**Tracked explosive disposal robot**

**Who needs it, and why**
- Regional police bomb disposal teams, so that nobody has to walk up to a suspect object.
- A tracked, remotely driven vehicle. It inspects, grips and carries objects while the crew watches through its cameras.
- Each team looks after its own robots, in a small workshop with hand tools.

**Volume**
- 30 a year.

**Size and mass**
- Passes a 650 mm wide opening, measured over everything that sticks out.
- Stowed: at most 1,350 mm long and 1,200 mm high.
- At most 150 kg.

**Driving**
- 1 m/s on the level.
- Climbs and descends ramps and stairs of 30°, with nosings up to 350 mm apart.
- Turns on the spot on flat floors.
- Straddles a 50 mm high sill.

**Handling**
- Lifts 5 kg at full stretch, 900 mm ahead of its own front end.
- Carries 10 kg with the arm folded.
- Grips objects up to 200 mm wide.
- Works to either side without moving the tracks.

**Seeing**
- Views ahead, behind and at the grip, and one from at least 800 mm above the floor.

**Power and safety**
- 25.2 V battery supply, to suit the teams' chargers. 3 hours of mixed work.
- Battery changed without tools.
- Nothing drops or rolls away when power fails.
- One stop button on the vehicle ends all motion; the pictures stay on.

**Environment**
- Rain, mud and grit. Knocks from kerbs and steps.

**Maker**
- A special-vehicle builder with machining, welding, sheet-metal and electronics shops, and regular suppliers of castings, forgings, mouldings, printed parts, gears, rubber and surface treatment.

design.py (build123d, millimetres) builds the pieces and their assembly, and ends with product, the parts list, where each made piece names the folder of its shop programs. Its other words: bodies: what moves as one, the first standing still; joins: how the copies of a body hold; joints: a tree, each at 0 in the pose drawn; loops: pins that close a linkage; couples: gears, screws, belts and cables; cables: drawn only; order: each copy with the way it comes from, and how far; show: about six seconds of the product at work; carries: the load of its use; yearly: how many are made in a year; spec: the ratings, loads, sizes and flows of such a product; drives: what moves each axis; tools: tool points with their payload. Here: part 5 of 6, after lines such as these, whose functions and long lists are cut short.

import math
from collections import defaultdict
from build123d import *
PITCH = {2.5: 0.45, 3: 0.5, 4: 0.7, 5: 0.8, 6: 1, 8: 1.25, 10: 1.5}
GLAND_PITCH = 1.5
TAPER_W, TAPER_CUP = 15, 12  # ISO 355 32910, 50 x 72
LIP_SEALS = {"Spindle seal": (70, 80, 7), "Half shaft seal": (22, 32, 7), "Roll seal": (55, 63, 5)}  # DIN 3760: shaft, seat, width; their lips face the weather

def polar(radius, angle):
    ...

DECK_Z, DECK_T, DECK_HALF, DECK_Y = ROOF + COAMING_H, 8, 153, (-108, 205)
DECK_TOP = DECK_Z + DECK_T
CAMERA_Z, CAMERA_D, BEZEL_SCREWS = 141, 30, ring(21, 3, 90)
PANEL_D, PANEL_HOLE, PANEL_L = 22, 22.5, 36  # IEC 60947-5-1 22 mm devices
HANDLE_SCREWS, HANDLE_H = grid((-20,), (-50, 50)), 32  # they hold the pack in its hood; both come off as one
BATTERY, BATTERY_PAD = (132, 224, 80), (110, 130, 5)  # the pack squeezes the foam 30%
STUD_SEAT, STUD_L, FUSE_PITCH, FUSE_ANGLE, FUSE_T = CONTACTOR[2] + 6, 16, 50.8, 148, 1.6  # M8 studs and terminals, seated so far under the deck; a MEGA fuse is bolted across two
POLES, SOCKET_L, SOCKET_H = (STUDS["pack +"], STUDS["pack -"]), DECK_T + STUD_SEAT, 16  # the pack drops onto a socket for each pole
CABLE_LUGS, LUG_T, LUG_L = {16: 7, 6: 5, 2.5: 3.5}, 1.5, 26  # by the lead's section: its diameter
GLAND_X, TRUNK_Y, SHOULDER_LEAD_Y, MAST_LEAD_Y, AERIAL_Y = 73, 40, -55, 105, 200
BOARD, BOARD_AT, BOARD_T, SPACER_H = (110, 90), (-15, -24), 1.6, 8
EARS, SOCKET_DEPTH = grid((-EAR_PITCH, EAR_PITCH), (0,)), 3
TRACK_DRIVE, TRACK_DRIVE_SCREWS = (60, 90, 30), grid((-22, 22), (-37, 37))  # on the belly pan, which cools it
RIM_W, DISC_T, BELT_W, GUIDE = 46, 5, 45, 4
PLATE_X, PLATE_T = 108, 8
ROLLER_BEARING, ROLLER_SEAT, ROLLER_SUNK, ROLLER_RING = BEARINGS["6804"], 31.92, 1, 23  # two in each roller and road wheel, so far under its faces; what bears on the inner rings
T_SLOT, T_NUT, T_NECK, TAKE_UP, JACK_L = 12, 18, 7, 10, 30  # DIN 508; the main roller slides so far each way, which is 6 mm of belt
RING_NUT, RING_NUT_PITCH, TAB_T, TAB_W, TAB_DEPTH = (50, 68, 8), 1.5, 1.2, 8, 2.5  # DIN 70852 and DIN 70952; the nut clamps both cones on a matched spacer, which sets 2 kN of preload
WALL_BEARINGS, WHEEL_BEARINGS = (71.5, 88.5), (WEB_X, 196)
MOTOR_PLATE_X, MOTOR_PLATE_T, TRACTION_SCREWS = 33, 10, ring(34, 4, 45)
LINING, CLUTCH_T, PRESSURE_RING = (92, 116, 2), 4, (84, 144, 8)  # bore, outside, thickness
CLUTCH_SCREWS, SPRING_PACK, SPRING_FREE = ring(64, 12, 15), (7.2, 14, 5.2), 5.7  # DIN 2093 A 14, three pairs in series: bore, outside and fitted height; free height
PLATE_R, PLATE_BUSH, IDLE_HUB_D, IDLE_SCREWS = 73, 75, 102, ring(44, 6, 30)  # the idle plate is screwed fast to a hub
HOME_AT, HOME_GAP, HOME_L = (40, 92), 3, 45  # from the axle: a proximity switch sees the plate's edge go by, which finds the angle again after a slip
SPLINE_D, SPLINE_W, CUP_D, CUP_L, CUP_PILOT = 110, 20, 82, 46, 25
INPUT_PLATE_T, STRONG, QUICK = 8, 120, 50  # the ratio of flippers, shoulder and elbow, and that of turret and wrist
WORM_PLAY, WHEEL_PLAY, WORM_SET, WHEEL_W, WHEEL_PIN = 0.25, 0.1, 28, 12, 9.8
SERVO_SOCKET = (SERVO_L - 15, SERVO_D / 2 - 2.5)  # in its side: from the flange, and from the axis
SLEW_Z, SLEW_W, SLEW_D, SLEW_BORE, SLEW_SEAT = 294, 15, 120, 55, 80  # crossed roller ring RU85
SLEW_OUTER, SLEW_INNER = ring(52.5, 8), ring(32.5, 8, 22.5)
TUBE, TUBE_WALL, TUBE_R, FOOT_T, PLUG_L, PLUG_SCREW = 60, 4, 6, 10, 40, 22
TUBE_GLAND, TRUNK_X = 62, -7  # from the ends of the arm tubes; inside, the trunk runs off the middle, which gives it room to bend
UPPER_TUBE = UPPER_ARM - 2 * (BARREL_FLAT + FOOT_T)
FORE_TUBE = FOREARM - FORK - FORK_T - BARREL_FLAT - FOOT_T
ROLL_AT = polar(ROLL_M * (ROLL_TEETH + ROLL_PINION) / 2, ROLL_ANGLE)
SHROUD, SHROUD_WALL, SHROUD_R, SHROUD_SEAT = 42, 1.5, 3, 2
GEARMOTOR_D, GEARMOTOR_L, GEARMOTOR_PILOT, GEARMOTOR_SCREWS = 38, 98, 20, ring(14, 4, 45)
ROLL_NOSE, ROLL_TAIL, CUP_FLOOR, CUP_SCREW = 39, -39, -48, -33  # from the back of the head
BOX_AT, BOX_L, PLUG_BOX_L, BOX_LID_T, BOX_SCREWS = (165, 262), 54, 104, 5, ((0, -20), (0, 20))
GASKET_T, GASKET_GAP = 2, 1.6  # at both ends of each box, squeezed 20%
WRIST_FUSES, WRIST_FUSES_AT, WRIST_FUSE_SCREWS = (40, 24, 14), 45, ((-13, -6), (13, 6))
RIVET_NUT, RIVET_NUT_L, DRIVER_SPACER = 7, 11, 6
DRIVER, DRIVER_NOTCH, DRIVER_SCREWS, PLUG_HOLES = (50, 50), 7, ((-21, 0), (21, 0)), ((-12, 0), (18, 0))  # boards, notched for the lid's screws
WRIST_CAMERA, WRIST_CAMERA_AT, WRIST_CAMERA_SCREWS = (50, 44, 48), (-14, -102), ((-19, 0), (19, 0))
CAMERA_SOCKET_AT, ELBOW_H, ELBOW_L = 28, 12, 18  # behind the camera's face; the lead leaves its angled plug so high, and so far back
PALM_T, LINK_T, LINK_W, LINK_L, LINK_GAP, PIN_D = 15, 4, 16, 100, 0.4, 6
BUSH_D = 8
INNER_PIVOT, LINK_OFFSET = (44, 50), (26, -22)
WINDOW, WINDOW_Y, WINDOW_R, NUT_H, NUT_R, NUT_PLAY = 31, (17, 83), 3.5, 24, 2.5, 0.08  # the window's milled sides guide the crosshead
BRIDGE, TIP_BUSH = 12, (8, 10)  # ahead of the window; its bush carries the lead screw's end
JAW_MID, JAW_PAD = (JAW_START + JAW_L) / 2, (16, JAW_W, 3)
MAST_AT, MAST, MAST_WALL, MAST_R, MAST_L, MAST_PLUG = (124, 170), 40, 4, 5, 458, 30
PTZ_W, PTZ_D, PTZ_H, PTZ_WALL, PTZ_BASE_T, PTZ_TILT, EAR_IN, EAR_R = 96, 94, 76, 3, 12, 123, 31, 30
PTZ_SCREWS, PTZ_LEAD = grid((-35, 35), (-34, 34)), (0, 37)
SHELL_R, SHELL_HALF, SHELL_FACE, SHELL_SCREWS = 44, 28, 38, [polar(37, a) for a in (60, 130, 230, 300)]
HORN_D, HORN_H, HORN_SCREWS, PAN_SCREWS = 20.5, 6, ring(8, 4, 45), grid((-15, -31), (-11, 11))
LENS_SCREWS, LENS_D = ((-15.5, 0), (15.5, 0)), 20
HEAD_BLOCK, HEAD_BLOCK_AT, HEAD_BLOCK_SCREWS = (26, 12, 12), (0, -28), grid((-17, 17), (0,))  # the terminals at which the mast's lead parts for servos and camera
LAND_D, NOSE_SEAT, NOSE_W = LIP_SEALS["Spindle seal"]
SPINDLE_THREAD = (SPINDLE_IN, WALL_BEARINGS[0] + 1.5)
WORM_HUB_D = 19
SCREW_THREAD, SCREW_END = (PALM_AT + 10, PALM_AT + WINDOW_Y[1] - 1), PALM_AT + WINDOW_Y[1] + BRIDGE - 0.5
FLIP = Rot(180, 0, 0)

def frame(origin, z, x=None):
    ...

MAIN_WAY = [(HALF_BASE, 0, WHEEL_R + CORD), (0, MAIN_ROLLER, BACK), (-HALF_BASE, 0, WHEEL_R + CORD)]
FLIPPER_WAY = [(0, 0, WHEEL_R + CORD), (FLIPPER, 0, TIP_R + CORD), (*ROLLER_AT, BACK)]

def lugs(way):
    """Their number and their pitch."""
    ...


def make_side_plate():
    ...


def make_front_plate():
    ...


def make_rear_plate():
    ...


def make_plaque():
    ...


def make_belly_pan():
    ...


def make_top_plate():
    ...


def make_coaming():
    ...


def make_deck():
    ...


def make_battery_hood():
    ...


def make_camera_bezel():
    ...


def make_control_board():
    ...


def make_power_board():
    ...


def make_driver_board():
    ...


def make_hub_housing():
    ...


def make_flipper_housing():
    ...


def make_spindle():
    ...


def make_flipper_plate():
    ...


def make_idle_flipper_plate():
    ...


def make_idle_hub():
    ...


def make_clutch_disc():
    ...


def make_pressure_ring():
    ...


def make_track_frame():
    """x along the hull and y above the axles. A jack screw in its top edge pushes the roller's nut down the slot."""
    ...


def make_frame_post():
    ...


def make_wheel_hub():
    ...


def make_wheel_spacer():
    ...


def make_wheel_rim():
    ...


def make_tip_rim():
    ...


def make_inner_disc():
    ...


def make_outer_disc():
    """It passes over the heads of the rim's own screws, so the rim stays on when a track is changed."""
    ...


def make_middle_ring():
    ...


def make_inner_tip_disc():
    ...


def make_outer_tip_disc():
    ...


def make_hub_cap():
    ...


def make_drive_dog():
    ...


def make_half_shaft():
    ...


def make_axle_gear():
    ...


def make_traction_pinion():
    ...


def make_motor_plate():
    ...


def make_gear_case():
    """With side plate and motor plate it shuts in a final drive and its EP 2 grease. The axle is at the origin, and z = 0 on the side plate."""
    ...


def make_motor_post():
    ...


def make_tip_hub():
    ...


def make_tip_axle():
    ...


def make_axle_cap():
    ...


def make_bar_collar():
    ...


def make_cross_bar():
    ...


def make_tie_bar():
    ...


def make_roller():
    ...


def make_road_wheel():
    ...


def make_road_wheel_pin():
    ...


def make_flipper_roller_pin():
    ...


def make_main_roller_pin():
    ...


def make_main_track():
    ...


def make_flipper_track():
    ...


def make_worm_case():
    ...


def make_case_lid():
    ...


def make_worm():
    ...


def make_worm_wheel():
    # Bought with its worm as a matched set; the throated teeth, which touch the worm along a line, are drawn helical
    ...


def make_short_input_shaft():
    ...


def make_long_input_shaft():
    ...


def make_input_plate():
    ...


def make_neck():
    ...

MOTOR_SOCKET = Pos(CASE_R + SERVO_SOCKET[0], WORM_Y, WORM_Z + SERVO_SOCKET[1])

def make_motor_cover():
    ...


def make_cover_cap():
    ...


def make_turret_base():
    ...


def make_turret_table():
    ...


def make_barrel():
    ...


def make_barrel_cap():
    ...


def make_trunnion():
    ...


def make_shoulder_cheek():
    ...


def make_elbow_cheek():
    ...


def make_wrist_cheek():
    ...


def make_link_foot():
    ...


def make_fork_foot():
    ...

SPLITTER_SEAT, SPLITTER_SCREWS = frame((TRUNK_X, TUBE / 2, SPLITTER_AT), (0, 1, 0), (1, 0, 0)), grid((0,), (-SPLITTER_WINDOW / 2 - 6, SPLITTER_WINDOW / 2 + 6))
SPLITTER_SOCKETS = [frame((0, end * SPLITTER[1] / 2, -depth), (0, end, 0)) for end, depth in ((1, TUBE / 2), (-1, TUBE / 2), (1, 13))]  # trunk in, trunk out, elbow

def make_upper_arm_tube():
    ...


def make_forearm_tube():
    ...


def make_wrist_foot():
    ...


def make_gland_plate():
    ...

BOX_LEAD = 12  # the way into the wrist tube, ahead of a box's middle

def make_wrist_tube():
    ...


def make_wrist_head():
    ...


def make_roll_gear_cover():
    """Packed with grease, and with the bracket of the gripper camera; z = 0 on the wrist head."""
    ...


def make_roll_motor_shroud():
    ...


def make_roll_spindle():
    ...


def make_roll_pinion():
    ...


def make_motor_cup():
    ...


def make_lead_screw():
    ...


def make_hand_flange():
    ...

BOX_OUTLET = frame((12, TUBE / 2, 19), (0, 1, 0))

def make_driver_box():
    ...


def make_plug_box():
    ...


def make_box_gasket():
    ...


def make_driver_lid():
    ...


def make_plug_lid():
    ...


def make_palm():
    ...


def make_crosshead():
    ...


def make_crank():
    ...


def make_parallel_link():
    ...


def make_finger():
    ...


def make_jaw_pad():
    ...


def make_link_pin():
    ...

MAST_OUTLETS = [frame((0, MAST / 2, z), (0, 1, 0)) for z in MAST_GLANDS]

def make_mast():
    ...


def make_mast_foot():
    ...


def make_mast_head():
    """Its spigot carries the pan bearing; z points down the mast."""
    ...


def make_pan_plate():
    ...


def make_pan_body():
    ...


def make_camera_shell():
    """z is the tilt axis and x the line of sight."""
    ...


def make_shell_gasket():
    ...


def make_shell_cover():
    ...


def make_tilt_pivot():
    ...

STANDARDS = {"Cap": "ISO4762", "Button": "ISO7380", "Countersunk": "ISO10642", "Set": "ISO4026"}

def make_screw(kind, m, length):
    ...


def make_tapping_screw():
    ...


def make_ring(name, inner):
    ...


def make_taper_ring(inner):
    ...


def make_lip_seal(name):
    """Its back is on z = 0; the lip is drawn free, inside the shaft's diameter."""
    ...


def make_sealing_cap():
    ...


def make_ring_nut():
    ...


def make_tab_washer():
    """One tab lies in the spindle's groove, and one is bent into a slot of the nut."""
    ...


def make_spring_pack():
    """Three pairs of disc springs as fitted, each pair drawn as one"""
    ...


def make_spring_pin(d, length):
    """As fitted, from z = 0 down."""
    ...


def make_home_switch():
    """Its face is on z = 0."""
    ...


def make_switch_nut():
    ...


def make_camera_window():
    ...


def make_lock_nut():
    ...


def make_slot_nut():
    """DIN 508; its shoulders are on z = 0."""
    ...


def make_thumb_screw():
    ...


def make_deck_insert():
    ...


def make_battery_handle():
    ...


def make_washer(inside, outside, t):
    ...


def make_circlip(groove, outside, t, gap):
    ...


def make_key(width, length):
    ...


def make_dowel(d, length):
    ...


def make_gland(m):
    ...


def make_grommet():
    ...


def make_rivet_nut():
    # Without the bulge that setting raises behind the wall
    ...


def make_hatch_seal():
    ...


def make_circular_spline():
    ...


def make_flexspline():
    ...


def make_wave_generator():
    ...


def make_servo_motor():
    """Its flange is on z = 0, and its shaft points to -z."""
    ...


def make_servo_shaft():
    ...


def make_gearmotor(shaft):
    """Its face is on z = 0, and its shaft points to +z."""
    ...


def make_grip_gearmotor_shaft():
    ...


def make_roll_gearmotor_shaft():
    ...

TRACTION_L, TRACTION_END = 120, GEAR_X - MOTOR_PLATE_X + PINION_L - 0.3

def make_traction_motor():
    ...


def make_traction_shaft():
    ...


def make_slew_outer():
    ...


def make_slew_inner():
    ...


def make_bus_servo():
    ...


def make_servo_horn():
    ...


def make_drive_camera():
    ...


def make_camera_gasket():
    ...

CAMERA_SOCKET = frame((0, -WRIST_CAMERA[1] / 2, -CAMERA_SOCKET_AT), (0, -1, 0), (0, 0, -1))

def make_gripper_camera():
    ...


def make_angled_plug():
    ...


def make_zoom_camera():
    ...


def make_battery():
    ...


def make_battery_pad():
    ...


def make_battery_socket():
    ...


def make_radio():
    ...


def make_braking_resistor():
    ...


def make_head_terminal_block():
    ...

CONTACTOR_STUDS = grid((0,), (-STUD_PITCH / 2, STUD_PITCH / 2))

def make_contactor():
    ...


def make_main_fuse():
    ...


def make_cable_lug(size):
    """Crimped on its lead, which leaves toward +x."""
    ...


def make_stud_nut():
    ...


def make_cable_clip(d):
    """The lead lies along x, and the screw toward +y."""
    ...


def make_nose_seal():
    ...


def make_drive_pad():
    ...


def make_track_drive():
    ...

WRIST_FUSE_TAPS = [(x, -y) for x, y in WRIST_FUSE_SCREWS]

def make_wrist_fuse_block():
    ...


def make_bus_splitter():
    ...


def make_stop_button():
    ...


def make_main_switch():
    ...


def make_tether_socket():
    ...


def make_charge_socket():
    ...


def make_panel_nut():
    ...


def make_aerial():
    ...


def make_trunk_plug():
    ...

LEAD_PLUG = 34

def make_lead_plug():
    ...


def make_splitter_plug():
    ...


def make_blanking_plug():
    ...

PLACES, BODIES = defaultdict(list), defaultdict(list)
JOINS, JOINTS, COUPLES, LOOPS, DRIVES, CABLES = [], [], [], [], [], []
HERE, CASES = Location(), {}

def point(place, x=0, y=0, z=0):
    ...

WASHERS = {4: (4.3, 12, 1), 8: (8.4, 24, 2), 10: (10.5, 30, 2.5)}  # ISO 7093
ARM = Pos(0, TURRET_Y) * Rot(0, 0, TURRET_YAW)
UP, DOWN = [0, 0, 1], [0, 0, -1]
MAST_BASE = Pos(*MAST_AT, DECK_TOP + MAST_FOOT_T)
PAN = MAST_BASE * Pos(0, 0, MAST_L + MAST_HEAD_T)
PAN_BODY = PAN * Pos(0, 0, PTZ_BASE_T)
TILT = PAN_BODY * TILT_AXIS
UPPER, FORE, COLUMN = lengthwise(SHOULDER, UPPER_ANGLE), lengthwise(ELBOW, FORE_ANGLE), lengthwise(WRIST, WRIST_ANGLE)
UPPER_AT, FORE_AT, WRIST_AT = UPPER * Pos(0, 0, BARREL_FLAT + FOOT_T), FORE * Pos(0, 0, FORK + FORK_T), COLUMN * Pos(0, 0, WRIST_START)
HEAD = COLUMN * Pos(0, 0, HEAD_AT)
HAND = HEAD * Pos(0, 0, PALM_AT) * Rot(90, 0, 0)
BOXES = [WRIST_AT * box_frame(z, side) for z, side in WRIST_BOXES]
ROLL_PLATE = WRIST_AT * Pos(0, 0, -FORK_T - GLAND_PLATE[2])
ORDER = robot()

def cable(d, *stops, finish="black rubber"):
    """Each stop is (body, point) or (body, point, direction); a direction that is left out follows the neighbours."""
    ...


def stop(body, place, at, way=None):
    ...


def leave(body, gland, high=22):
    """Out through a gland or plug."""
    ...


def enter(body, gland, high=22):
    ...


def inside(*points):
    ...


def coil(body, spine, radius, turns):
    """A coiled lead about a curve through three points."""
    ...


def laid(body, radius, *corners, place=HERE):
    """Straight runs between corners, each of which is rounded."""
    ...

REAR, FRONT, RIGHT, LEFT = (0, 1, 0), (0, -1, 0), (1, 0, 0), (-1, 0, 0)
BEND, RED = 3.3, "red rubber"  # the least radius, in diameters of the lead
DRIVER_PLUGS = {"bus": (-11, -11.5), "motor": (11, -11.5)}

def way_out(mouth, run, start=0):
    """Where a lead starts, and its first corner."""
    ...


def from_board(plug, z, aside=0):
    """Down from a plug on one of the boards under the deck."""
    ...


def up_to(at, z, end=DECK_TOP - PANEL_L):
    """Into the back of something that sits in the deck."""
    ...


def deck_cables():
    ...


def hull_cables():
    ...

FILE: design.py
def to_arm_motor(joint, body):
    return [stop(body, CASES[joint] * MOTOR_SOCKET, (0, 0, z), DOWN) for z in (LEAD_PLUG, -9)]


def in_tube(body, place, *corners):
    return laid(body, TUBE / 2 - 8 - TRUNK_X, *corners, place=place)


def gland_corner(z):
    """The trunk comes in through a gland on the right of a tube, and turns along it."""
    return [(TUBE / 2 + 25, 0, z), (TRUNK_X, 0, z)]


def arm_cables():
    cable(6, *laid("hull", 20, *from_board("shoulder", 207), *up_to((GLAND_X, SHOULDER_LEAD_Y), 234, DECK_TOP + 22)),
          *inside((82, -42, 390), (80, 0, 425), (62, 36, 390), (42, 0, 342), ((-10, -62, 335), LEFT)),
          stop("turret", ARM, (-125, 70, 350)), stop("turret", ARM, (-150, -10, 410)), stop("turret", CASES["shoulder"], (100, 24, 86)),
          stop("turret", CASES["shoulder"], (133, 24, 98), RIGHT), *to_arm_motor("shoulder", "turret"))
    spiral = coil("hull", ((214, -48, 378), (165, -105, 400), (134, -150, 478)), 29, 15)
    socket = BOXES[2] * Pos(*PLUG_HOLES[0], PLUG_TOP)
    trunk_in, trunk_out, branch = (point(SPLITTER_SEAT * mouth, 0, 0, -9) for mouth in SPLITTER_SOCKETS)
    cable(9, *laid("hull", 29, *from_board("trunk", 212), *up_to((GLAND_X, TRUNK_Y), 212, DECK_TOP + 25)),
          *inside((140, 70, 385), (250, 70, 370), (305, 55, 280), ((328, 50, 138), DOWN), ((292, 46, 102), LEFT), ((256, 42, 138), UP), (258, -5, 270), ((253, -58, 350), (-0.1, -0.2, 1))),
          *spiral, *in_tube("upper arm", UPPER_AT, *gland_corner(TUBE_GLAND), trunk_in))
    cable(9, *in_tube("upper arm", UPPER_AT, trunk_out, *gland_corner(UPPER_TUBE - TUBE_GLAND)[::-1]),
          stop("upper arm", ARM, (90, 312, 563), (0, 1, 0.15)), stop("upper arm", ARM, (90, 420, 582), REAR), stop("forearm", ARM, (90, 470, 630), UP),
          stop("forearm", ARM, (90, 420, 678), FRONT), stop("forearm", ARM, (90, 280, 640)), stop("forearm", ARM, (90, 212, 622), FRONT),
          *in_tube("forearm", FORE_AT, *gland_corner(TUBE_GLAND), *gland_corner(FORE_TUBE - TUBE_GLAND)[::-1]),
          stop("forearm", ARM, (130, 60, 598)), stop("forearm", ARM, (235, 30, 575)), stop("wrist", ARM, (296, 25, 630), UP), stop("wrist", ARM, (268, 35, 705)),
          stop("wrist", socket, (0, 0, 72), DOWN), stop("wrist", socket, (0, 0, 30), DOWN))
    cable(9, *enter("wrist", socket, 28), stop("wrist", BOXES[2], (-19, 0, WRIST_FUSES_TOP), DOWN))
    cable(6, *laid("upper arm", 19, branch, (*branch[:2], 106), (-3, 20, 83), (-3, 0, TUBE_GLAND), (-TUBE / 2 - 22, 0, TUBE_GLAND), place=UPPER_AT),
          stop("upper arm", UPPER_AT, (-95, -10, 110)), stop("upper arm", UPPER_AT, (-170, 25, 250)), stop("upper arm", UPPER_AT, (-185, 45, 370), UP),
          stop("forearm", CASES["elbow"], (-42, 4, 100), REAR), stop("forearm", CASES["elbow"], (0, 40, 100), RIGHT),
          stop("forearm", CASES["elbow"], (130, 24, 98), RIGHT), *to_arm_motor("elbow", "forearm"))


PLUG_TOP, WRIST_FUSES_TOP = PLUG_BOX_L + BOX_LID_T, GASKET_GAP + WRIST_FUSES_AT + WRIST_FUSES[0] / 2


def wrist_cables():
    face, lead_z = WRIST_FUSES[2] + TUBE_WALL - TUBE / 2, BOX_AT[0] + BOX_LEAD
    boards = [box * Pos(0, 0, BOX_L) * Rot(0, 180, 0) * Pos(0, 0, DRIVER_SPACER + BOARD_T) for box in BOXES[:2]]
    at = lambda *spot: stop("wrist", COLUMN, *spot)
    port = lambda k, plug, way: stop("wrist", boards[k], (*DRIVER_PLUGS[plug], 0), (0, 0, way))
    feed = lambda d, x, y, z: laid("wrist", BEND * d, (face, y, z), (BOX_LEAD + x, y, z), (BOX_LEAD + x, y, -TUBE_WALL), place=BOXES[2])
    through = lambda k, x, y, way: [stop("wrist", BOXES[k], (BOX_LEAD + x, y, z), (0, 0, way)) for z in (-TUBE_WALL, 1)[::way]]
    cable(6, *laid("wrist", 21, (face, 0, 58), (PLUG_HOLES[1][0], 0, 58), (*PLUG_HOLES[1], PLUG_TOP + LEAD_PLUG), place=BOXES[2]),
          at((218, -24, 182), FRONT), at((194, -48, 178), LEFT), at((95, -44, 172), LEFT), at((40, -88, 190)), at((-8, -124, 245)),
          stop("wrist", PLACES["Angled plug"][0], (ELBOW_L - SOCKET_DEPTH, 0, ELBOW_H), LEFT))
    cable(4, *feed(4, -3.3, 2.5, 30), at((0, -8, lead_z), (-4, 0, 0.6)), *through(0, 3.3, -2.5, 1), port(0, "bus", -1))
    cable(4, *feed(4, 3.3, 2.5, 38), at((23, -2.5, 195), UP), at((21, 9, 215), (-0.3, 0.7, 1)), at((0, 22.7, 234), (-1, 0, 0.6)),
          at((-18, 13, 266), (-0.2, -1, 0.7)), *through(1, 0, 0, 1), port(1, "bus", -1))
    twist = [at((*polar(13, 90 * k), 123 + 1.25 * k), (*polar(65, 90 + 90 * k), 4)) for k in range(21)]  # five turns take up the hand's roll
    cable(4, port(0, "motor", 1), *through(0, -3.3, -2.5, -1), at((-18, -2.5, 160), DOWN), at((-15.5, -10, 133), (0.35, -0.45, -1)), at((0, -16, 121), RIGHT),
          *twist, at((-1, 9, 159), (-0.7, -0.7, 0.8)), stop("hand", HEAD, (0, 0, CUP_FLOOR - GEARMOTOR_L), UP))
    outlets = [box * Pos(0, 0, GASKET_GAP) * BOX_OUTLET for box in BOXES[:2]]
    cable(4, port(1, "motor", 1), stop("wrist", BOXES[1], (3, -3, 23), (1, 1, -0.6)), *leave("wrist", outlets[1]), at((-85, 72, 240)), at((-116, 0, 125)), at((-70, -66, 82)), at((0, -54, 66), RIGHT),
          *enter("wrist", ROLL_PLATE * Pos(*ROLL_AT) * FLIP), stop("wrist", HEAD, (*ROLL_AT, SHROUD_SEAT - GEARMOTOR_L), UP))
    case = CASES["wrist pitch"]
    cable(6, *feed(6, 0, -3.4, 46), at((0, 6, lead_z), LEFT), *through(0, 0, 3.4, 1), *leave("wrist", outlets[0]),
          stop("wrist", case, (-70, -95, -5)), stop("wrist", case, (60, -50, 30)), stop("wrist", case, (145, -35, 95)),
          stop("wrist", case, (157, -5, 118), REAR), *to_arm_motor("wrist pitch", "wrist"))


def mast_cables():
    low, high = (MAST_BASE * outlet for outlet in MAST_OUTLETS)
    terminal = lambda x, z: [(HEAD_BLOCK_AT[0] + x, HEAD_BLOCK_AT[1], height) for height in (HEAD_BLOCK[2], z)]
    cable(5, *laid("hull", 17, *from_board("mast", 225), *up_to((GLAND_X, MAST_LEAD_Y), 219, DECK_TOP + 22)),
          *inside((130, 108, 365), (185, 130, 430), (205, 170, 500), (175, 230, 500), (135, 245, 462)),
          *laid("hull", 17, *way_out(low, -MAST / 2 - 5, 22), *way_out(high, -MAST / 2 - 5, 22)[::-1]),
          stop("hull", MAST_BASE, (10, 95, 350)), stop("pan body", PAN, (0, 75, -70)),
          *laid("pan body", 17, (*PTZ_LEAD, -PTZ_BASE_T - 22), (*PTZ_LEAD, 48), *terminal(8, 48)[::-1], place=PAN_BODY))
    cable(3, *laid("pan body", 10, *terminal(0, 46), (-8, 0, 46), (-8, 0, 34), place=PAN_BODY))  # to the pan servo, which loops the bus on to the tilt servo
    ear = -(EAR_IN + PTZ_W / 2) / 2 - 1.2  # the leads keep to the outside of the bend in the pivot
    up_the_ear = lambda y: [stop("pan body", PAN_BODY, (ear, y, z), UP) for z in (PTZ_H - 8, PTZ_TILT - 9.3)] + [stop("pan body", TILT, (y, 0, ear + 9.3), UP),
                                                                                                               stop("camera", TILT, (y, 0, -23), UP)]
    cable(3, stop("pan body", PAN_BODY, (-24, 0, 34), UP), *up_the_ear(1.4), stop("camera", TILT, (1.4, 5, -9), (0, 0.6, 1)))
    cable(2.5, *(stop("pan body", PAN_BODY, at, UP) for at in terminal(-8, 24)), stop("pan body", PAN_BODY, (-36, -17, 44), (-0.5, 0.8, 0.6)), *up_the_ear(-1.5),
          stop("camera", TILT, (0, -4, -15), (0.6, -0.6, 0.8)), stop("camera", TILT, (13, -8, -10), RIGHT))  # the camera's own 12 V and coax


deck_cables()
hull_cables()
arm_cables()
wrist_cables()
mast_cables()


def copies(piece, shape):
    return [place * shape for place in PLACES[piece]]


if __name__ == "__main__":
    assembly = Compound(children=[
        *copies("Side plate", make_side_plate()),  # Side plate
        *copies("Flipper housing", make_flipper_housing()),  # Flipper housing
        *copies("Bearing 32910 inner", make_taper_ring(inner=True)),  # Bearing 32910 inner
        *copies("Bearing 32910 outer", make_taper_ring(inner=False)),  # Bearing 32910 outer
        *copies("Cone spacer", make_washer(50.1, 58, WALL_BEARINGS[1] - WALL_BEARINGS[0] - TAPER_W)),  # Cone spacer
        *copies("Bearing 6910 inner", make_ring("6910", inner=True)),  # Bearing 6910 inner
        *copies("Bearing 6910 outer", make_ring("6910", inner=False)),  # Bearing 6910 outer
        *copies("Spindle", make_spindle()),  # Spindle
        *copies("Spindle seal", make_lip_seal("Spindle seal")),  # Spindle seal
        *copies("Tab washer", make_tab_washer()),  # Tab washer
        *copies("Ring nut", make_ring_nut()),  # Ring nut
        *copies("Spring pin 6x16", make_spring_pin(6, 16)),  # Spring pin 6x16
        *copies("Flexspline 120", make_flexspline()),  # Flexspline 120
        *copies("Circular spline 120", make_circular_spline()),  # Circular spline 120
        *copies("Wave generator 120", make_wave_generator()),  # Wave generator 120
        *copies("Worm case", make_worm_case()),  # Worm case
        *copies("Bearing 688 inner", make_ring("688", inner=True)),  # Bearing 688 inner
        *copies("Bearing 688 outer", make_ring("688", inner=False)),  # Bearing 688 outer
        *copies("Bearing 6901 inner", make_ring("6901", inner=True)),  # Bearing 6901 inner
        *copies("Bearing 6901 outer", make_ring("6901", inner=False)),  # Bearing 6901 outer
        *copies("Worm", make_worm()),  # Worm
        *copies("Bearing 6803 inner", make_ring("6803", inner=True)),  # Bearing 6803 inner
        *copies("Bearing 6803 outer", make_ring("6803", inner=False)),  # Bearing 6803 outer
        *copies("Servo motor", make_servo_motor()),  # Servo motor
        *copies("Servo motor shaft", make_servo_shaft()),  # Servo motor shaft
        *copies("Short input shaft", make_short_input_shaft()),  # Short input shaft
        *copies("Worm wheel", make_worm_wheel()),  # Worm wheel
        *copies("Dowel 3x24", make_dowel(3, 24)),  # Dowel 3x24
        *copies("Case lid", make_case_lid()),  # Case lid
        *copies("Input plate", make_input_plate()),  # Input plate
        *copies("Key 3x12", make_key(3, 12)),  # Key 3x12
        *copies("Wide washer M4", make_washer(*WASHERS[4])),  # Wide washer M4
        *copies("Lead plug", make_lead_plug()),  # Lead plug
        *copies("Hub housing", make_hub_housing()),  # Hub housing
        *copies("Half shaft bush", make_washer(22, CUP_PILOT, 15)),  # Half shaft bush
        *copies("Half shaft", make_half_shaft()),  # Half shaft
        *copies("Axle gear", make_axle_gear()),  # Axle gear
        *copies("Wide washer M8", make_washer(*WASHERS[8])),  # Wide washer M8
        *copies("Traction motor", make_traction_motor()),  # Traction motor
        *copies("Traction motor shaft", make_traction_shaft()),  # Traction motor shaft
        *copies("Motor plate", make_motor_plate()),  # Motor plate
        *copies("Key 6x28", make_key(6, 28)),  # Key 6x28
        *copies("Traction pinion", make_traction_pinion()),  # Traction pinion
        *copies("Motor post", make_motor_post()),  # Motor post
        *copies("Gear case", make_gear_case()),  # Gear case
        *copies("Sealing cap", make_sealing_cap()),  # Sealing cap
        *copies("Half shaft seal", make_lip_seal("Half shaft seal")),  # Half shaft seal
        *copies("Home switch", make_home_switch()),  # Home switch
        *copies("Switch nut", make_switch_nut()),  # Switch nut
        *copies("Cable clip 6", make_cable_clip(6)),  # Cable clip 6
        *copies("Cable clip 3", make_cable_clip(3)),  # Cable clip 3
        *copies("Front plate", make_front_plate()),  # Front plate
        *copies("Nose seal", make_nose_seal()),  # Nose seal
        *copies("Camera gasket", make_camera_gasket()),  # Camera gasket
        *copies("Drive camera", make_drive_camera()),  # Drive camera
        *copies("Camera bezel", make_camera_bezel()),  # Camera bezel
        *copies("Plaque", make_plaque()),  # Plaque
        *copies("Braking resistor", make_braking_resistor()),  # Braking resistor
        *copies("Rear plate", make_rear_plate()),  # Rear plate
        *copies("Stop button", make_stop_button()),  # Stop button
        *copies("Panel nut", make_panel_nut()),  # Panel nut
        *copies("Tether socket", make_tether_socket()),  # Tether socket
        *copies("Main switch", make_main_switch()),  # Main switch
        *copies("Charge socket", make_charge_socket()),  # Charge socket
        *copies("Belly pan", make_belly_pan()),  # Belly pan
        *copies("Drive pad", make_drive_pad()),  # Drive pad
        *copies("Track drive", make_track_drive()),  # Track drive
        *copies("Turret base", make_turret_base()),  # Turret base
        *copies("Slewing ring outer", make_slew_outer()),  # Slewing ring outer
        *copies("Slewing ring inner", make_slew_inner()),  # Slewing ring inner
        *copies("Turret table", make_turret_table()),  # Turret table
        *copies("Top plate", make_top_plate()),  # Top plate
        *copies("Flexspline 50", make_flexspline()),  # Flexspline 50
        *copies("Circular spline 50", make_circular_spline()),  # Circular spline 50
        *copies("Wave generator 50", make_wave_generator()),  # Wave generator 50
        *copies("Flipper plate", make_flipper_plate()),  # Flipper plate
        *copies("Clutch bush", make_washer(LAND_D, PLATE_BUSH, PLATE_T)),  # Clutch bush
        *copies("Clutch lining", make_washer(*LINING)),  # Clutch lining
        *copies("Clutch disc", make_clutch_disc()),  # Clutch disc
        *copies("Pressure ring", make_pressure_ring()),  # Pressure ring
        *copies("Spring pack", make_spring_pack()),  # Spring pack
        *copies("Idle flipper plate", make_idle_flipper_plate()),  # Idle flipper plate
        *copies("Idle hub", make_idle_hub()),  # Idle hub
        *copies("Cross bar", make_cross_bar()),  # Cross bar
        *copies("Bar collar", make_bar_collar()),  # Bar collar
        *copies("Tie bar", make_tie_bar()),  # Tie bar
        *copies("Wheel hub", make_wheel_hub()),  # Wheel hub
        *copies("Wheel spacer", make_wheel_spacer()),  # Wheel spacer
        *copies("Bearing 6908 inner", make_ring("6908", inner=True)),  # Bearing 6908 inner
        *copies("Bearing 6908 outer", make_ring("6908", inner=False)),  # Bearing 6908 outer
        *copies("Inner disc", make_inner_disc()),  # Inner disc
        *copies("Wheel rim", make_wheel_rim()),  # Wheel rim
        *copies("Circlip 40", make_circlip(37.5, 46, 1.75, 7)),  # Circlip 40
        *copies("Tip hub", make_tip_hub()),  # Tip hub
        *copies("Bearing 6004 inner", make_ring("6004", inner=True)),  # Bearing 6004 inner
        *copies("Bearing 6004 outer", make_ring("6004", inner=False)),  # Bearing 6004 outer
        *copies("Tip axle", make_tip_axle()),  # Tip axle
        *copies("Inner tip disc", make_inner_tip_disc()),  # Inner tip disc
        *copies("Tip rim", make_tip_rim()),  # Tip rim
        *copies("Axle cap", make_axle_cap()),  # Axle cap
        *copies("Flipper track", make_flipper_track()),  # Flipper track
        *copies("Outer tip disc", make_outer_tip_disc()),  # Outer tip disc
        *copies("Middle ring", make_middle_ring()),  # Middle ring
        *copies("Main track", make_main_track()),  # Main track
        *copies("Outer disc", make_outer_disc()),  # Outer disc
        *copies("Hub cap", make_hub_cap()),  # Hub cap
        *copies("Flipper roller pin", make_flipper_roller_pin()),  # Flipper roller pin
        *copies("Roller", make_roller()),  # Roller
        *copies("Bearing 6804 inner", make_ring("6804", inner=True)),  # Bearing 6804 inner
        *copies("Bearing 6804 outer", make_ring("6804", inner=False)),  # Bearing 6804 outer
        *copies("Roller ring", make_washer(ROLLER_BEARING[0] + 0.1, ROLLER_RING, ROLLER_SUNK)),  # Roller ring
        *copies("Drive dog", make_drive_dog()),  # Drive dog
        *copies("Main roller pin", make_main_roller_pin()),  # Main roller pin
        *copies("Track frame", make_track_frame()),  # Track frame
        *copies("Frame post", make_frame_post()),  # Frame post
        *copies("Road wheel", make_road_wheel()),  # Road wheel
        *copies("Road wheel pin", make_road_wheel_pin()),  # Road wheel pin
        *copies("Wide washer M10", make_washer(*WASHERS[10])),  # Wide washer M10
        *copies("Lock nut M10", make_lock_nut()),  # Lock nut M10
        *copies("Slot nut", make_slot_nut()),  # Slot nut
        *copies("Coaming", make_coaming()),  # Coaming
        *copies("Hatch seal", make_hatch_seal()),  # Hatch seal
        *copies("Deck", make_deck()),  # Deck
        *copies("Spacer 8", make_washer(3.2, 6, 8)),  # Spacer 8
        *copies("Control board", make_control_board()),  # Control board
        *copies("Power board", make_power_board()),  # Power board
        *copies("Radio", make_radio()),  # Radio
        *copies("Contactor", make_contactor()),  # Contactor
        *copies("Main fuse", make_main_fuse()),  # Main fuse
        *copies("Cable lug 16", make_cable_lug(16)),  # Cable lug 16
        *copies("Cable lug 6", make_cable_lug(6)),  # Cable lug 6
        *copies("Cable lug 2.5", make_cable_lug(2.5)),  # Cable lug 2.5
        *copies("Stud nut", make_stud_nut()),  # Stud nut
        *copies("Battery socket", make_battery_socket()),  # Battery socket
        *copies("Gland M12", make_gland(12)),  # Gland M12
        *copies("Gland M16", make_gland(16)),  # Gland M16
        *copies("Battery", make_battery()),  # Battery
        *copies("Battery pad", make_battery_pad()),  # Battery pad
        *copies("Battery hood", make_battery_hood()),  # Battery hood
        *copies("Battery handle", make_battery_handle()),  # Battery handle
        *copies("Deck insert", make_deck_insert()),  # Deck insert
        *copies("Thumb screw", make_thumb_screw()),  # Thumb screw
        *copies("Mast foot", make_mast_foot()),  # Mast foot
        *copies("Mast", make_mast()),  # Mast
        *copies("Camera shell", make_camera_shell()),  # Camera shell
        *copies("Zoom camera", make_zoom_camera()),  # Zoom camera
        *copies("Camera window", make_camera_window()),  # Camera window
        *copies("Shell gasket", make_shell_gasket()),  # Shell gasket
        *copies("Bus servo", make_bus_servo()),  # Bus servo
        *copies("Bus servo horn", make_servo_horn()),  # Bus servo horn
        *copies("Shell cover", make_shell_cover()),  # Shell cover
        *copies("Tilt seal", make_washer(24, 34, EAR_IN - SHELL_HALF)),  # Tilt seal
        *copies("Tapping screw", make_tapping_screw()),  # Tapping screw
        *copies("Pan body", make_pan_body()),  # Pan body
        *copies("Tilt pivot", make_tilt_pivot()),  # Tilt pivot
        *copies("Pan plate", make_pan_plate()),  # Pan plate
        *copies("Head terminal block", make_head_terminal_block()),  # Head terminal block
        *copies("Mast head", make_mast_head()),  # Mast head
        *copies("Aerial", make_aerial()),  # Aerial
        *copies("Upper arm tube", make_upper_arm_tube()),  # Upper arm tube
        *copies("Barrel", make_barrel()),  # Barrel
        *copies("Barrel cap", make_barrel_cap()),  # Barrel cap
        *copies("Trunnion", make_trunnion()),  # Trunnion
        *copies("Spring pin 6x24", make_spring_pin(6, 24)),  # Spring pin 6x24
        *copies("Spring pin 8x24", make_spring_pin(8, 24)),  # Spring pin 8x24
        *copies("Link foot", make_link_foot()),  # Link foot
        *copies("Bus splitter", make_bus_splitter()),  # Bus splitter
        *copies("Splitter plug", make_splitter_plug()),  # Splitter plug
        *copies("Shoulder cheek", make_shoulder_cheek()),  # Shoulder cheek
        *copies("Neck", make_neck()),  # Neck
        *copies("Long input shaft", make_long_input_shaft()),  # Long input shaft
        *copies("Motor cover", make_motor_cover()),  # Motor cover
        *copies("Cover cap", make_cover_cap()),  # Cover cap
        *copies("Blanking plug", make_blanking_plug()),  # Blanking plug
        *copies("Forearm tube", make_forearm_tube()),  # Forearm tube
        *copies("Fork foot", make_fork_foot()),  # Fork foot
        *copies("Elbow cheek", make_elbow_cheek()),  # Elbow cheek
        *copies("Wrist foot", make_wrist_foot()),  # Wrist foot
        *copies("Gland plate", make_gland_plate()),  # Gland plate
        *copies("Wrist tube", make_wrist_tube()),  # Wrist tube
        *copies("Roll motor shroud", make_roll_motor_shroud()),  # Roll motor shroud
        *copies("Wrist head", make_wrist_head()),  # Wrist head
        *copies("Bearing 6807 inner", make_ring("6807", inner=True)),  # Bearing 6807 inner
        *copies("Bearing 6807 outer", make_ring("6807", inner=False)),  # Bearing 6807 outer
        *copies("Roll gearmotor", make_gearmotor(shaft=10)),  # Roll gearmotor
        *copies("Roll gearmotor shaft", make_roll_gearmotor_shaft()),  # Roll gearmotor shaft
        *copies("Roll pinion", make_roll_pinion()),  # Roll pinion
        *copies("Roll spindle", make_roll_spindle()),  # Roll spindle
        *copies("Lead screw", make_lead_screw()),  # Lead screw
        *copies("Bearing 6002 inner", make_ring("6002", inner=True)),  # Bearing 6002 inner
        *copies("Bearing 6002 outer", make_ring("6002", inner=False)),  # Bearing 6002 outer
        *copies("Grip gearmotor", make_gearmotor(shaft=8)),  # Grip gearmotor
        *copies("Grip gearmotor shaft", make_grip_gearmotor_shaft()),  # Grip gearmotor shaft
        *copies("Motor cup", make_motor_cup()),  # Motor cup
        *copies("Roll gear cover", make_roll_gear_cover()),  # Roll gear cover
        *copies("Roll seal", make_lip_seal("Roll seal")),  # Roll seal
        *copies("Gripper camera", make_gripper_camera()),  # Gripper camera
        *copies("Angled plug", make_angled_plug()),  # Angled plug
        *copies("Palm", make_palm()),  # Palm
        *copies("Link bush", make_washer(PIN_D, BUSH_D, PALM_T)),  # Link bush
        *copies("Screw bush", make_washer(*TIP_BUSH, BRIDGE)),  # Screw bush
        *copies("Hand flange", make_hand_flange()),  # Hand flange
        *copies("Crosshead", make_crosshead()),  # Crosshead
        *copies("Crank", make_crank()),  # Crank
        *copies("Parallel link", make_parallel_link()),  # Parallel link
        *copies("Finger", make_finger()),  # Finger
        *copies("Jaw pad", make_jaw_pad()),  # Jaw pad
        *copies("Link pin", make_link_pin()),  # Link pin
        *copies("E-clip", make_circlip(5, 11, 0.7, 4.1)),  # E-clip
        *copies("Rivet nut", make_rivet_nut()),  # Rivet nut
        *copies("Grommet", make_grommet()),  # Grommet
        *copies("Driver box", make_driver_box()),  # Driver box
        *copies("Driver lid", make_driver_lid()),  # Driver lid
        *copies("Spacer 6", make_washer(3.2, 6, 6)),  # Spacer 6
        *copies("Driver board", make_driver_board()),  # Driver board
        *copies("Plug box", make_plug_box()),  # Plug box
        *copies("Box gasket", make_box_gasket()),  # Box gasket
        *copies("Wrist fuse block", make_wrist_fuse_block()),  # Wrist fuse block
        *copies("Plug lid", make_plug_lid()),  # Plug lid
        *copies("Trunk plug", make_trunk_plug()),  # Trunk plug
        *copies("Wrist cheek", make_wrist_cheek()),  # Wrist cheek
        *copies("Button screw M3x8", make_screw("Button", 3, 8)),  # Button screw M3x8
        *copies("Button screw M4x10", make_screw("Button", 4, 10)),  # Button screw M4x10
        *copies("Button screw M4x12", make_screw("Button", 4, 12)),  # Button screw M4x12
        *copies("Button screw M4x6", make_screw("Button", 4, 6)),  # Button screw M4x6
        *copies("Button screw M4x8", make_screw("Button", 4, 8)),  # Button screw M4x8
        *copies("Button screw M5x16", make_screw("Button", 5, 16)),  # Button screw M5x16
        *copies("Button screw M5x20", make_screw("Button", 5, 20)),  # Button screw M5x20
        *copies("Button screw M6x12", make_screw("Button", 6, 12)),  # Button screw M6x12
        *copies("Button screw M6x14", make_screw("Button", 6, 14)),  # Button screw M6x14
        *copies("Button screw M6x20", make_screw("Button", 6, 20)),  # Button screw M6x20
        *copies("Button screw M6x30", make_screw("Button", 6, 30)),  # Button screw M6x30
        *copies("Button screw M8x16", make_screw("Button", 8, 16)),  # Button screw M8x16
        *copies("Button screw M8x25", make_screw("Button", 8, 25)),  # Button screw M8x25
        *copies("Cap screw M10x80", make_screw("Cap", 10, 80)),  # Cap screw M10x80
        *copies("Cap screw M2.5x10", make_screw("Cap", 2.5, 10)),  # Cap screw M2.5x10
        *copies("Cap screw M2.5x8", make_screw("Cap", 2.5, 8)),  # Cap screw M2.5x8
        *copies("Cap screw M3x10", make_screw("Cap", 3, 10)),  # Cap screw M3x10
        *copies("Cap screw M3x12", make_screw("Cap", 3, 12)),  # Cap screw M3x12
        *copies("Cap screw M3x14", make_screw("Cap", 3, 14)),  # Cap screw M3x14
        *copies("Cap screw M3x16", make_screw("Cap", 3, 16)),  # Cap screw M3x16
        *copies("Cap screw M3x8", make_screw("Cap", 3, 8)),  # Cap screw M3x8
        *copies("Cap screw M4x35", make_screw("Cap", 4, 35)),  # Cap screw M4x35
        *copies("Cap screw M4x8", make_screw("Cap", 4, 8)),  # Cap screw M4x8
        *copies("Cap screw M5x120", make_screw("Cap", 5, 120)),  # Cap screw M5x120
        *copies("Cap screw M5x16", make_screw("Cap", 5, 16)),  # Cap screw M5x16
        *copies("Cap screw M5x20", make_screw("Cap", 5, 20)),  # Cap screw M5x20
        *copies("Cap screw M5x30", make_screw("Cap", 5, 30)),  # Cap screw M5x30
        *copies("Cap screw M5x50", make_screw("Cap", 5, 50)),  # Cap screw M5x50
        *copies("Cap screw M5x65", make_screw("Cap", 5, 65)),  # Cap screw M5x65
        *copies("Cap screw M5x70", make_screw("Cap", 5, 70)),  # Cap screw M5x70
        *copies("Cap screw M6x12", make_screw("Cap", 6, 12)),  # Cap screw M6x12
        *copies("Cap screw M6x16", make_screw("Cap", 6, 16)),  # Cap screw M6x16
        *copies("Cap screw M6x20", make_screw("Cap", 6, 20)),  # Cap screw M6x20
        *copies("Cap screw M8x20", make_screw("Cap", 8, 20)),  # Cap screw M8x20
        *copies("Cap screw M8x25", make_screw("Cap", 8, 25)),  # Cap screw M8x25
        *copies("Cap screw M8x35", make_screw("Cap", 8, 35)),  # Cap screw M8x35
        *copies("Cap screw M8x80", make_screw("Cap", 8, 80)),  # Cap screw M8x80
        *copies("Cap screw M8x90", make_screw("Cap", 8, 90)),  # Cap screw M8x90
        *copies("Countersunk screw M10x100", make_screw("Countersunk", 10, 100)),  # Countersunk screw M10x100
        *copies("Countersunk screw M2.5x16", make_screw("Countersunk", 2.5, 16)),  # Countersunk screw M2.5x16
        *copies("Countersunk screw M2.5x8", make_screw("Countersunk", 2.5, 8)),  # Countersunk screw M2.5x8
        *copies("Countersunk screw M3x25", make_screw("Countersunk", 3, 25)),  # Countersunk screw M3x25
        *copies("Countersunk screw M4x12", make_screw("Countersunk", 4, 12)),  # Countersunk screw M4x12
        *copies("Countersunk screw M5x16", make_screw("Countersunk", 5, 16)),  # Countersunk screw M5x16
        *copies("Countersunk screw M5x20", make_screw("Countersunk", 5, 20)),  # Countersunk screw M5x20
        *copies("Countersunk screw M5x40", make_screw("Countersunk", 5, 40)),  # Countersunk screw M5x40
        *copies("Countersunk screw M5x50", make_screw("Countersunk", 5, 50)),  # Countersunk screw M5x50
        *copies("Countersunk screw M6x16", make_screw("Countersunk", 6, 16)),  # Countersunk screw M6x16
        *copies("Countersunk screw M6x20", make_screw("Countersunk", 6, 20)),  # Countersunk screw M6x20
        *copies("Countersunk screw M8x25", make_screw("Countersunk", 8, 25)),  # Countersunk screw M8x25
        *copies("Set screw M4x4", make_screw("Set", 4, 4)),  # Set screw M4x4
        *copies("Set screw M4x5", make_screw("Set", 4, 5)),  # Set screw M4x5
        *copies("Set screw M4x6", make_screw("Set", 4, 6)),  # Set screw M4x6
        *copies("Set screw M5x30", make_screw("Set", 5, 30)),  # Set screw M5x30
    ])

ALU, SILVER = "aluminium 6061-T6", "#d4d5d0 paint"

MADE = {
    (ALU, "anodised aluminium"): [
        "Side plate", "Front plate", "Rear plate", "Top plate", "Coaming", "Deck", "Camera bezel", "Hub housing", "Flipper housing", "Flipper plate", "Wheel hub",
        "Wheel rim", "Tip rim", "Inner disc", "Outer disc", "Middle ring", "Inner tip disc", "Outer tip disc", "Hub cap", "Motor plate", "Motor post", "Tip hub",
        "Worm case", "Case lid", "Input plate", "Neck", "Turret base", "Turret table", "Barrel", "Barrel cap", "Shoulder cheek", "Elbow cheek", "Wrist cheek",
        "Link foot", "Fork foot", "Upper arm tube", "Forearm tube", "Wrist foot", "Wrist tube", "Wrist head", "Roll gear cover", "Roll motor shroud", "Motor cup",
        "Hand flange", "Driver box", "Plug box", "Driver lid", "Plug lid", "Palm", "Finger", "Mast", "Mast foot", "Mast head", "Pan plate", "Tilt pivot",
        "Track frame", "Frame post", "Gland plate", "Idle flipper plate", "Idle hub", "Pressure ring", "Wheel spacer"],
    ("aluminium 7075-T6", "anodised aluminium"): ["Trunnion", "Drive dog"],
    ("aluminium 5052-H32", "anodised aluminium"): ["Belly pan", "Battery hood"],
    ("stainless steel 304", "stainless steel"): ["Plaque", "Crank", "Parallel link", "Clutch disc"],
    ("stainless steel 303", "stainless steel"): ["Tie bar", "Tip axle", "Axle cap", "Flipper roller pin", "Main roller pin", "Road wheel pin", "Link pin", "Lead screw"],
    ("alloy steel 42CrMo4", "nickel"): ["Cross bar", "Bar collar", "Roll spindle"],
    ("alloy steel 42CrMo4", "zinc steel"): ["Spindle"],
    ("alloy steel 42CrMo4", "blackened steel"): ["Half shaft", "Short input shaft", "Long input shaft", "Axle gear", "Traction pinion", "Roll pinion"],
    ("phosphor bronze", "bronze"): ["Crosshead"],
    ("acetal (POM)", "#e0d8c0 plastic"): ["Roller", "Road wheel"],
    ("rubber NR", "#38363a rubber"): ["Jaw pad"],
    ("rubber EPDM", "black rubber"): ["Box gasket", "Shell gasket"],
    ("PA12", SILVER): ["Motor cover", "Cover cap"],
    ("PA12", "grey plastic"): ["Gear case"],
    ("PA12", "white paint"): ["Pan body", "Camera shell", "Shell cover"],
    ("FR4", "green"): ["Control board", "Power board", "Driver board"],
}


def thread(male, d, at, z0, z1, pitch=None):
    return [{"male": male, "d": d, "pitch": pitch or PITCH[d], "from": [x, y, z0], "to": [x, y, z1]} for x, y in at]


def socket_thread(mouth):
    return {"male": False, "d": 12, "pitch": GLAND_PITCH, "from": point(mouth), "to": point(mouth, 0, 0, -9)}


def unit(name, grams, finish="steel", threads=(), **more):
    return {"bought": name, "grams": grams, "finish": finish, **({"threads": list(threads)} if threads else {}), **more}


SERVO = "brushless servo motor 24 V 100 W, 0.32 N m, 4000 rpm at most, 40 mm flange, with brake, multi-turn encoder and CANopen drive with home input"
TRACTION = "flat brushless motor 24 V 500 W, 1.6 N m at 3000 rpm, with 35:1 planetary gearhead, brake and encoder"
ROLL_MOTOR, GRIP_MOTOR = (f"DC motor 24 V 26 W with 38 mm gearhead {ratio}:1, brake and battery-free multi-turn absolute encoder (5 V, SSI over RS-422)" for ratio in (415, 51))
WORM_SET_NAME = "matched worm gear set, module 1.5, 20:1, 6 N m"
SLEWING, BUS_SERVO, BLACK = "crossed roller bearing RU85, sealed", "bus servo 12 V 4 N m, RS-485", "black plastic"
CENTRE = [(0, 0)]
BOUGHT = {
    **{f"{part} {ratio}": unit(f"strain wave reducer component set, size 32, {ratio}:1, with Oldham hub and pinned flexspline", grams)
       for ratio in (STRONG, QUICK) for part, grams in (("Circular spline", 520), ("Flexspline", 170), ("Wave generator", 200))},
    "Servo motor": unit(SERVO, 750, BLACK, [socket_thread(frame((0, -SERVO_SOCKET[1], SERVO_SOCKET[0]), (0, -1, 0)))]), "Servo motor shaft": unit(SERVO, 19),
    "Worm": unit(f"hardened and ground worm shaft of a {WORM_SET_NAME}", 80,
                 threads=[{"male": False, "d": 4, "pitch": PITCH[4], "from": [-WORM_HUB_D / 2, 0, WORM_SET], "to": [-4, 0, WORM_SET]}]),
    "Worm wheel": unit(f"throated bronze wheel of a {WORM_SET_NAME}", 80, "bronze"),
    **{name: unit(f"endless rubber track belt with aramid cords, {BELT_W} wide, {lugs(way)[0]} drive lugs, length within 0.15%, 4 kN working pull", grams,
                  "#38363a rubber", material="rubber NR") for name, way, grams in (("Main track", MAIN_WAY, 950), ("Flipper track", FLIPPER_WAY, 790))},
    "Bearing 32910 inner": unit("tapered roller bearing 32910", 120), "Bearing 32910 outer": unit("tapered roller bearing 32910", 65),
    "Ring nut": unit("slotted round nut DIN 70852 M50x1.5", 95, threads=thread(False, RING_NUT[0], CENTRE, 0, RING_NUT[2], RING_NUT_PITCH)),
    "Cone spacer": unit("ground spacer 50x58x2, sold matched with its pair of 32910 for 2 kN of preload", 10),
    "Tab washer": unit("tab washer DIN 70952 A 50", 15),
    **{name: unit(f"radial shaft seal DIN 3760 AS {d}x{seat}x{w}, NBR", round(d * w / 35), "black rubber", material="rubber NBR") for name, (d, seat, w) in LIP_SEALS.items()},
    "Sealing cap": unit("end cover 32x7, NBR on steel", 6, "black rubber", material="rubber NBR"),
    "Clutch lining": unit("moulded friction ring 92x116x2, friction 0.35", 15, "dark grey plastic", material="phenolic laminate"),
    "Clutch bush": unit("wrapped PTFE-lined bush 70x75x8", 35, "bronze"),
    "Spring pack": unit(f"six disc springs DIN 2093 A 14, stainless, as three pairs in series: {SPRING_FREE} free, 1140 N at {SPRING_PACK[2]}", 4),
    "Home switch": unit("inductive proximity switch M12x1, 24 V PNP, 8 mm range, IP67", 25, threads=thread(True, 12, CENTRE, 0, -HOME_L, 1)),
    "Switch nut": unit("thin nut M12x1", 4, threads=thread(False, 12, CENTRE, 0, 4, 1)),
    "Roller ring": unit("shim ring 20x23x1, stainless", 1),
    **{f"Spring pin {d}x{length}": unit(f"slotted spring pin ISO 8752 {d}x{length}, stainless", grams) for d, length, grams in ((6, 16, 2), (6, 24, 3), (8, 24, 6))},
    "Screw bush": unit("sintered bronze bush 8x10x12", 2, "bronze"),
    "Camera window": unit("coated glass window 23x2", 2, "clear", material="glass"),
    "Head terminal block": unit("terminal block with flanges, 7 ways, 2 leads a way, 6 A", 10, "green plastic"),
    "Braking resistor": unit("aluminium-housed braking resistor 1 ohm 200 W, 1 kW for 10 s, with thermal cut-out", 280, "aluminium"),
    "Main fuse": unit("bolt-down fuse MEGA 150 A 32 V", 13, BLACK),
    **{f"Cable lug {size}": unit(f"crimp lug DIN 46234 8-{size}, tinned copper, sleeved", 2 + size // 3, material="copper") for size in CABLE_LUGS},
    "Stud nut": unit("serrated flange nut DIN 6923 M8", 7, "zinc steel", thread(False, 8, CENTRE, 0, 8)),
    **{f"Cable clip {d}": unit(f"nylon P-clip for a {d} mm lead", 1, BLACK, material="PA6") for d in (3, 6)},
    "Slot nut": unit("T-slot nut DIN 508 M10 x 12, stainless", 22, threads=thread(False, 10, CENTRE, T_NECK, -T_NECK)),
    "Lock nut M10": {"bought": "ISO7040 M10", "finish": "zinc steel"},
    "Track drive": unit("two-channel brushless motor drive 24 V, 2 x 50 A, CANopen, with brake outputs, screw terminals for 16 mm2 and keyed motor sockets", 300, "aluminium",
                        thread(False, 4, TRACK_DRIVE_SCREWS, 0, 9)),
    "Drive pad": unit("heat-conducting silicone gasket 60x90x0.5, sold with the track drive", 6, "grey rubber", material="silicone"),
    "Traction motor": unit(TRACTION, 3200, "blackened steel", thread(False, 6, TRACTION_SCREWS, 0, -14)),
    "Traction motor shaft": unit(TRACTION, 220, threads=thread(False, 8, CENTRE, TRACTION_END, TRACTION_END - 18)),
    **{f"{name} gearmotor": unit(sold, 400, threads=thread(False, 3, GEARMOTOR_SCREWS, 0, -8)) for name, sold in (("Roll", ROLL_MOTOR), ("Grip", GRIP_MOTOR))},
    "Roll gearmotor shaft": unit(ROLL_MOTOR, 28), "Grip gearmotor shaft": unit(GRIP_MOTOR, 18),
    "Slewing ring outer": unit(SLEWING, 560), "Slewing ring inner": unit(SLEWING, 440, threads=thread(False, 5, SLEW_INNER, SLEW_W, 0)),
    "Bus servo": unit(BUS_SERVO, 76, BLACK, thread(False, 2.5, PAN_SCREWS, 0, -6)),
          "Bus servo horn": unit(BUS_SERVO, 6, "aluminium", thread(False, 2.5, HORN_SCREWS, HORN_H, 0.3)),
    "Drive camera": unit("wide-angle camera 12 V 3 W with LED ring, IP67", 90, BLACK, thread(False, 3, BEZEL_SCREWS, 0, -10)),
    "Camera gasket": unit("flange gasket 30x50x0.5, EPDM, sold with the drive camera", 1, "black rubber", material="rubber EPDM"),
    "Gripper camera": unit("box camera 12 V 3 W with LED lamp, IP67", 150, "white paint", [*thread(False, 3, WRIST_CAMERA_SCREWS, 0, -8), socket_thread(CAMERA_SOCKET)]),
    "Angled plug": unit("keyed angled M12 connector, 12 V and video, IP67", 15, BLACK, thread(True, 12, CENTRE, 0, -8, GLAND_PITCH)),
    "Zoom camera": unit("zoom camera module 12 V 2 W", 45, BLACK, thread(False, 2.5, LENS_SCREWS, 0, -8)),
    "Battery": unit("lithium-ion battery pack 7S 25.2 V 28 Ah, 100 A and 180 A for 10 s, with protection circuit (BMS), thermistor and two drop-in pins", 4000, BLACK,
                    thread(False, 5, HANDLE_SCREWS, BATTERY[2], BATTERY[2] - 10)),
    "Battery socket": unit("blind-mate single-pole socket 22 mm with M8 stud, 200 A, IP67", 55, BLACK,
                           thread(True, PANEL_D, CENTRE, 0, -PANEL_L, 1) + thread(True, 8, CENTRE, -SOCKET_L, -SOCKET_L - STUD_L)),
    "Battery pad": unit("self-adhesive foam pad 130 x 110 x 5", 9, "black rubber", material="foam"),
    "Battery handle": unit("bridge handle, 100 mm centres", 30, BLACK, material="PA6-GF30"),
    "Thumb screw": unit("knurled thumb screw DIN 464 M5x8, stainless", 15, threads=thread(True, 5, CENTRE, 0, -8)),
    "Deck insert": unit("blind threaded insert M5 in M8, stainless", 2, threads=thread(True, 8, CENTRE, 0, -DECK_T) + thread(False, 5, CENTRE, 0, 1 - DECK_T)),
    "Tilt seal": unit("self-adhesive PTFE-faced foam sealing ring 24x34x4", 1, "black rubber", material="foam"),  # drawn as fitted, squeezed 25%
    "Hatch seal": unit("O-ring 290x2, NBR 70", 4, "black rubber", material="rubber NBR"),
    "Nose seal": unit("round sealing cord 4 x 180, EPDM 60", 3, "black rubber", material="rubber EPDM"),
    "Radio": unit("COFDM video and data radio 12 V 12 W", 180, "aluminium"),
    "Contactor": unit("DC contactor 200 A with tapped M8 terminals, coil 24 V 4 W", 190, BLACK, thread(False, 8, CONTACTOR_STUDS, STUD_SEAT, STUD_SEAT - STUD_L)),
    "Wrist fuse block": unit("distribution block 32 V 25 A: resettable fuses of 10, 3 and 3 A, keyed sockets, CAN terminator, 12 V and video feed-through", 30, BLACK,
                             thread(False, 4, WRIST_FUSE_TAPS, 0, 9)),
    "Bus splitter": unit("flanged, gasketed power and CAN splitter 32 V 25 A, with 12 V and video feed-through and 3 keyed sockets", 65, BLACK,
                         [socket_thread(mouth) for mouth in SPLITTER_SOCKETS]),
    "Splitter plug": unit("keyed hybrid plug, 2 poles 25 A and 6 signal pins", 10, BLACK, thread(True, 12, CENTRE, 0, -8, GLAND_PITCH)),
    "Lead plug": unit("keyed hybrid M12 connector, 2 poles 12 A and 4 signal pins, IP67", 15, BLACK, thread(True, 12, CENTRE, 0, -8, GLAND_PITCH)),
    "Stop button": unit("emergency stop button 22 mm, IP65, 24 V 6 A", 60, "red plastic", thread(True, PANEL_D, CENTRE, 0, -PANEL_L, 1)),
    "Main switch": unit("key switch 22 mm, IP65, 32 V 10 A", 60, BLACK, thread(True, PANEL_D, CENTRE, 0, -PANEL_L, 1)),
    "Tether socket": unit("tether socket 22 mm with cap, IP67", 45, "aluminium", thread(True, PANEL_D, CENTRE, 0, -PANEL_L, 1)),
    "Charge socket": unit("charging socket 22 mm with cap, 32 V 15 A, IP67", 40, BLACK, thread(True, PANEL_D, CENTRE, 0, -PANEL_L, 1)),
    "Panel nut": unit("panel nut M22x1", 8, threads=thread(False, PANEL_D, CENTRE, 0, 5, 1)),
    "Aerial": unit("whip aerial 2.4 GHz with M12 bulkhead mount", 70, BLACK, thread(True, 12, CENTRE, 0, -8, GLAND_PITCH)),
    "Trunk plug": unit("keyed M23 hybrid plug and socket, 2 poles 28 A, 4 signal pins and a coax, IP67", 90, BLACK, thread(True, 20, CENTRE, 0, -6, GLAND_PITCH)),
    "Grommet": unit("rubber grommet for a 16 mm hole", 1, "black rubber", material="rubber EPDM"),
    "Blanking plug": unit("push-in blanking plug 20 mm", 2, "grey plastic", material="HDPE"),
    "Half shaft bush": unit("wrapped PTFE-lined bush 22x25x15", 12, "bronze"),
    "Link bush": unit("sintered bronze bush 6x8x15", 2, "bronze"), "Rivet nut": unit("blind rivet nut M5, stainless", 2,
            threads=thread(False, 5, CENTRE, -5, -RIVET_NUT_L)),
    "Circlip 40": unit("circlip DIN 471 40x1.75", 6),
    "E-clip": {"bought": "DIN6799 5", "flexible": True}, "Dowel 3x24": {"bought": "ISO2338 3x24"}, "Tapping screw": {"bought": "TAPPING 2.9x13"},
    "Wide washer M4": unit("washer ISO 7093 M4, stainless", 1), "Wide washer M8": unit("washer ISO 7093 M8, stainless", 6),
    "Wide washer M10": unit("washer ISO 7093 M10, stainless", 12),
    "Key 6x28": unit("parallel key DIN 6885 A 6x6x28", 8), "Key 3x12": unit("parallel key DIN 6885 A 3x3x12", 1),
    "Spacer 8": unit("nylon spacer 3.2x6x8", 0.2, "white plastic", material="PA6"), "Spacer 6": unit("nylon spacer 3.2x6x6", 0.1, "white plastic", material="PA6"),
    "Gland M12": {"bought": "GLAND M12", "finish": BLACK}, "Gland M16": {"bought": "GLAND M16", "finish": BLACK},
    **{f"Bearing {size} {part}": {"bought": f"BEARING {size}"} for size in ("688", "6901", "6002", "6803", "6004") for part in ("inner", "outer")},
    **{f"Bearing {size} {part}": unit(f"ball bearing {size}-2RS", round(grams * share)) for size, grams in (("6804", 18), ("6807", 30), ("6908", 112), ("6910", 132)) for part,
       share in (("inner", 0.4), ("outer", 0.6))},
    # Screws are of class 10.9 and go in with sealing thread locker; their names give the standard and size alone
    **{name: {"bought": f"{STANDARDS[name.split()[0]]} {name.split()[2]}", "finish": "zinc steel"} for name in PLACES if name.split()[0] in STANDARDS},
}
PIECES = {name: {"folder": name.lower().replace(" ", "_"), "material": material, "finish": finish} for (material, finish), names in MADE.items() for name in names}
PIECES["Lead screw"]["threads"] = thread(True, 10, CENTRE, *SCREW_THREAD[::-1])
PIECES["Spindle"]["threads"] = thread(True, RING_NUT[0], CENTRE, *SPINDLE_THREAD, RING_NUT_PITCH)
PIECES["Crosshead"]["threads"] = [{"male": False, "d": 10, "pitch": PITCH[10], "from": [0, NUT_H / 2, PALM_T / 2], "to": [0, -NUT_H / 2, PALM_T / 2]}]

product = {
    "name": "Tracked explosive disposal robot",
    "yearly": 30,
    "pieces": {**PIECES, **BOUGHT},
    "bodies": dict(BODIES),
    "joins": JOINS,  # bushes are sold oversize, and journals are held to k5; both are drawn at their nominal size
    "joints": JOINTS,
    "loops": LOOPS,
    "couples": COUPLES,
    "drives": DRIVES,
    "carries": [{"on": ["Palm-1"], "newtons": 100}],  # with the arm folded
    "tools": [{"on": "Palm-1", "at": point(HAND, 0, INNER_PIVOT[1] + LINK_L + JAW_MID), "payload_kg": 5}],  # across the tracks, the controller keeps it within 1150 of the hull's middle
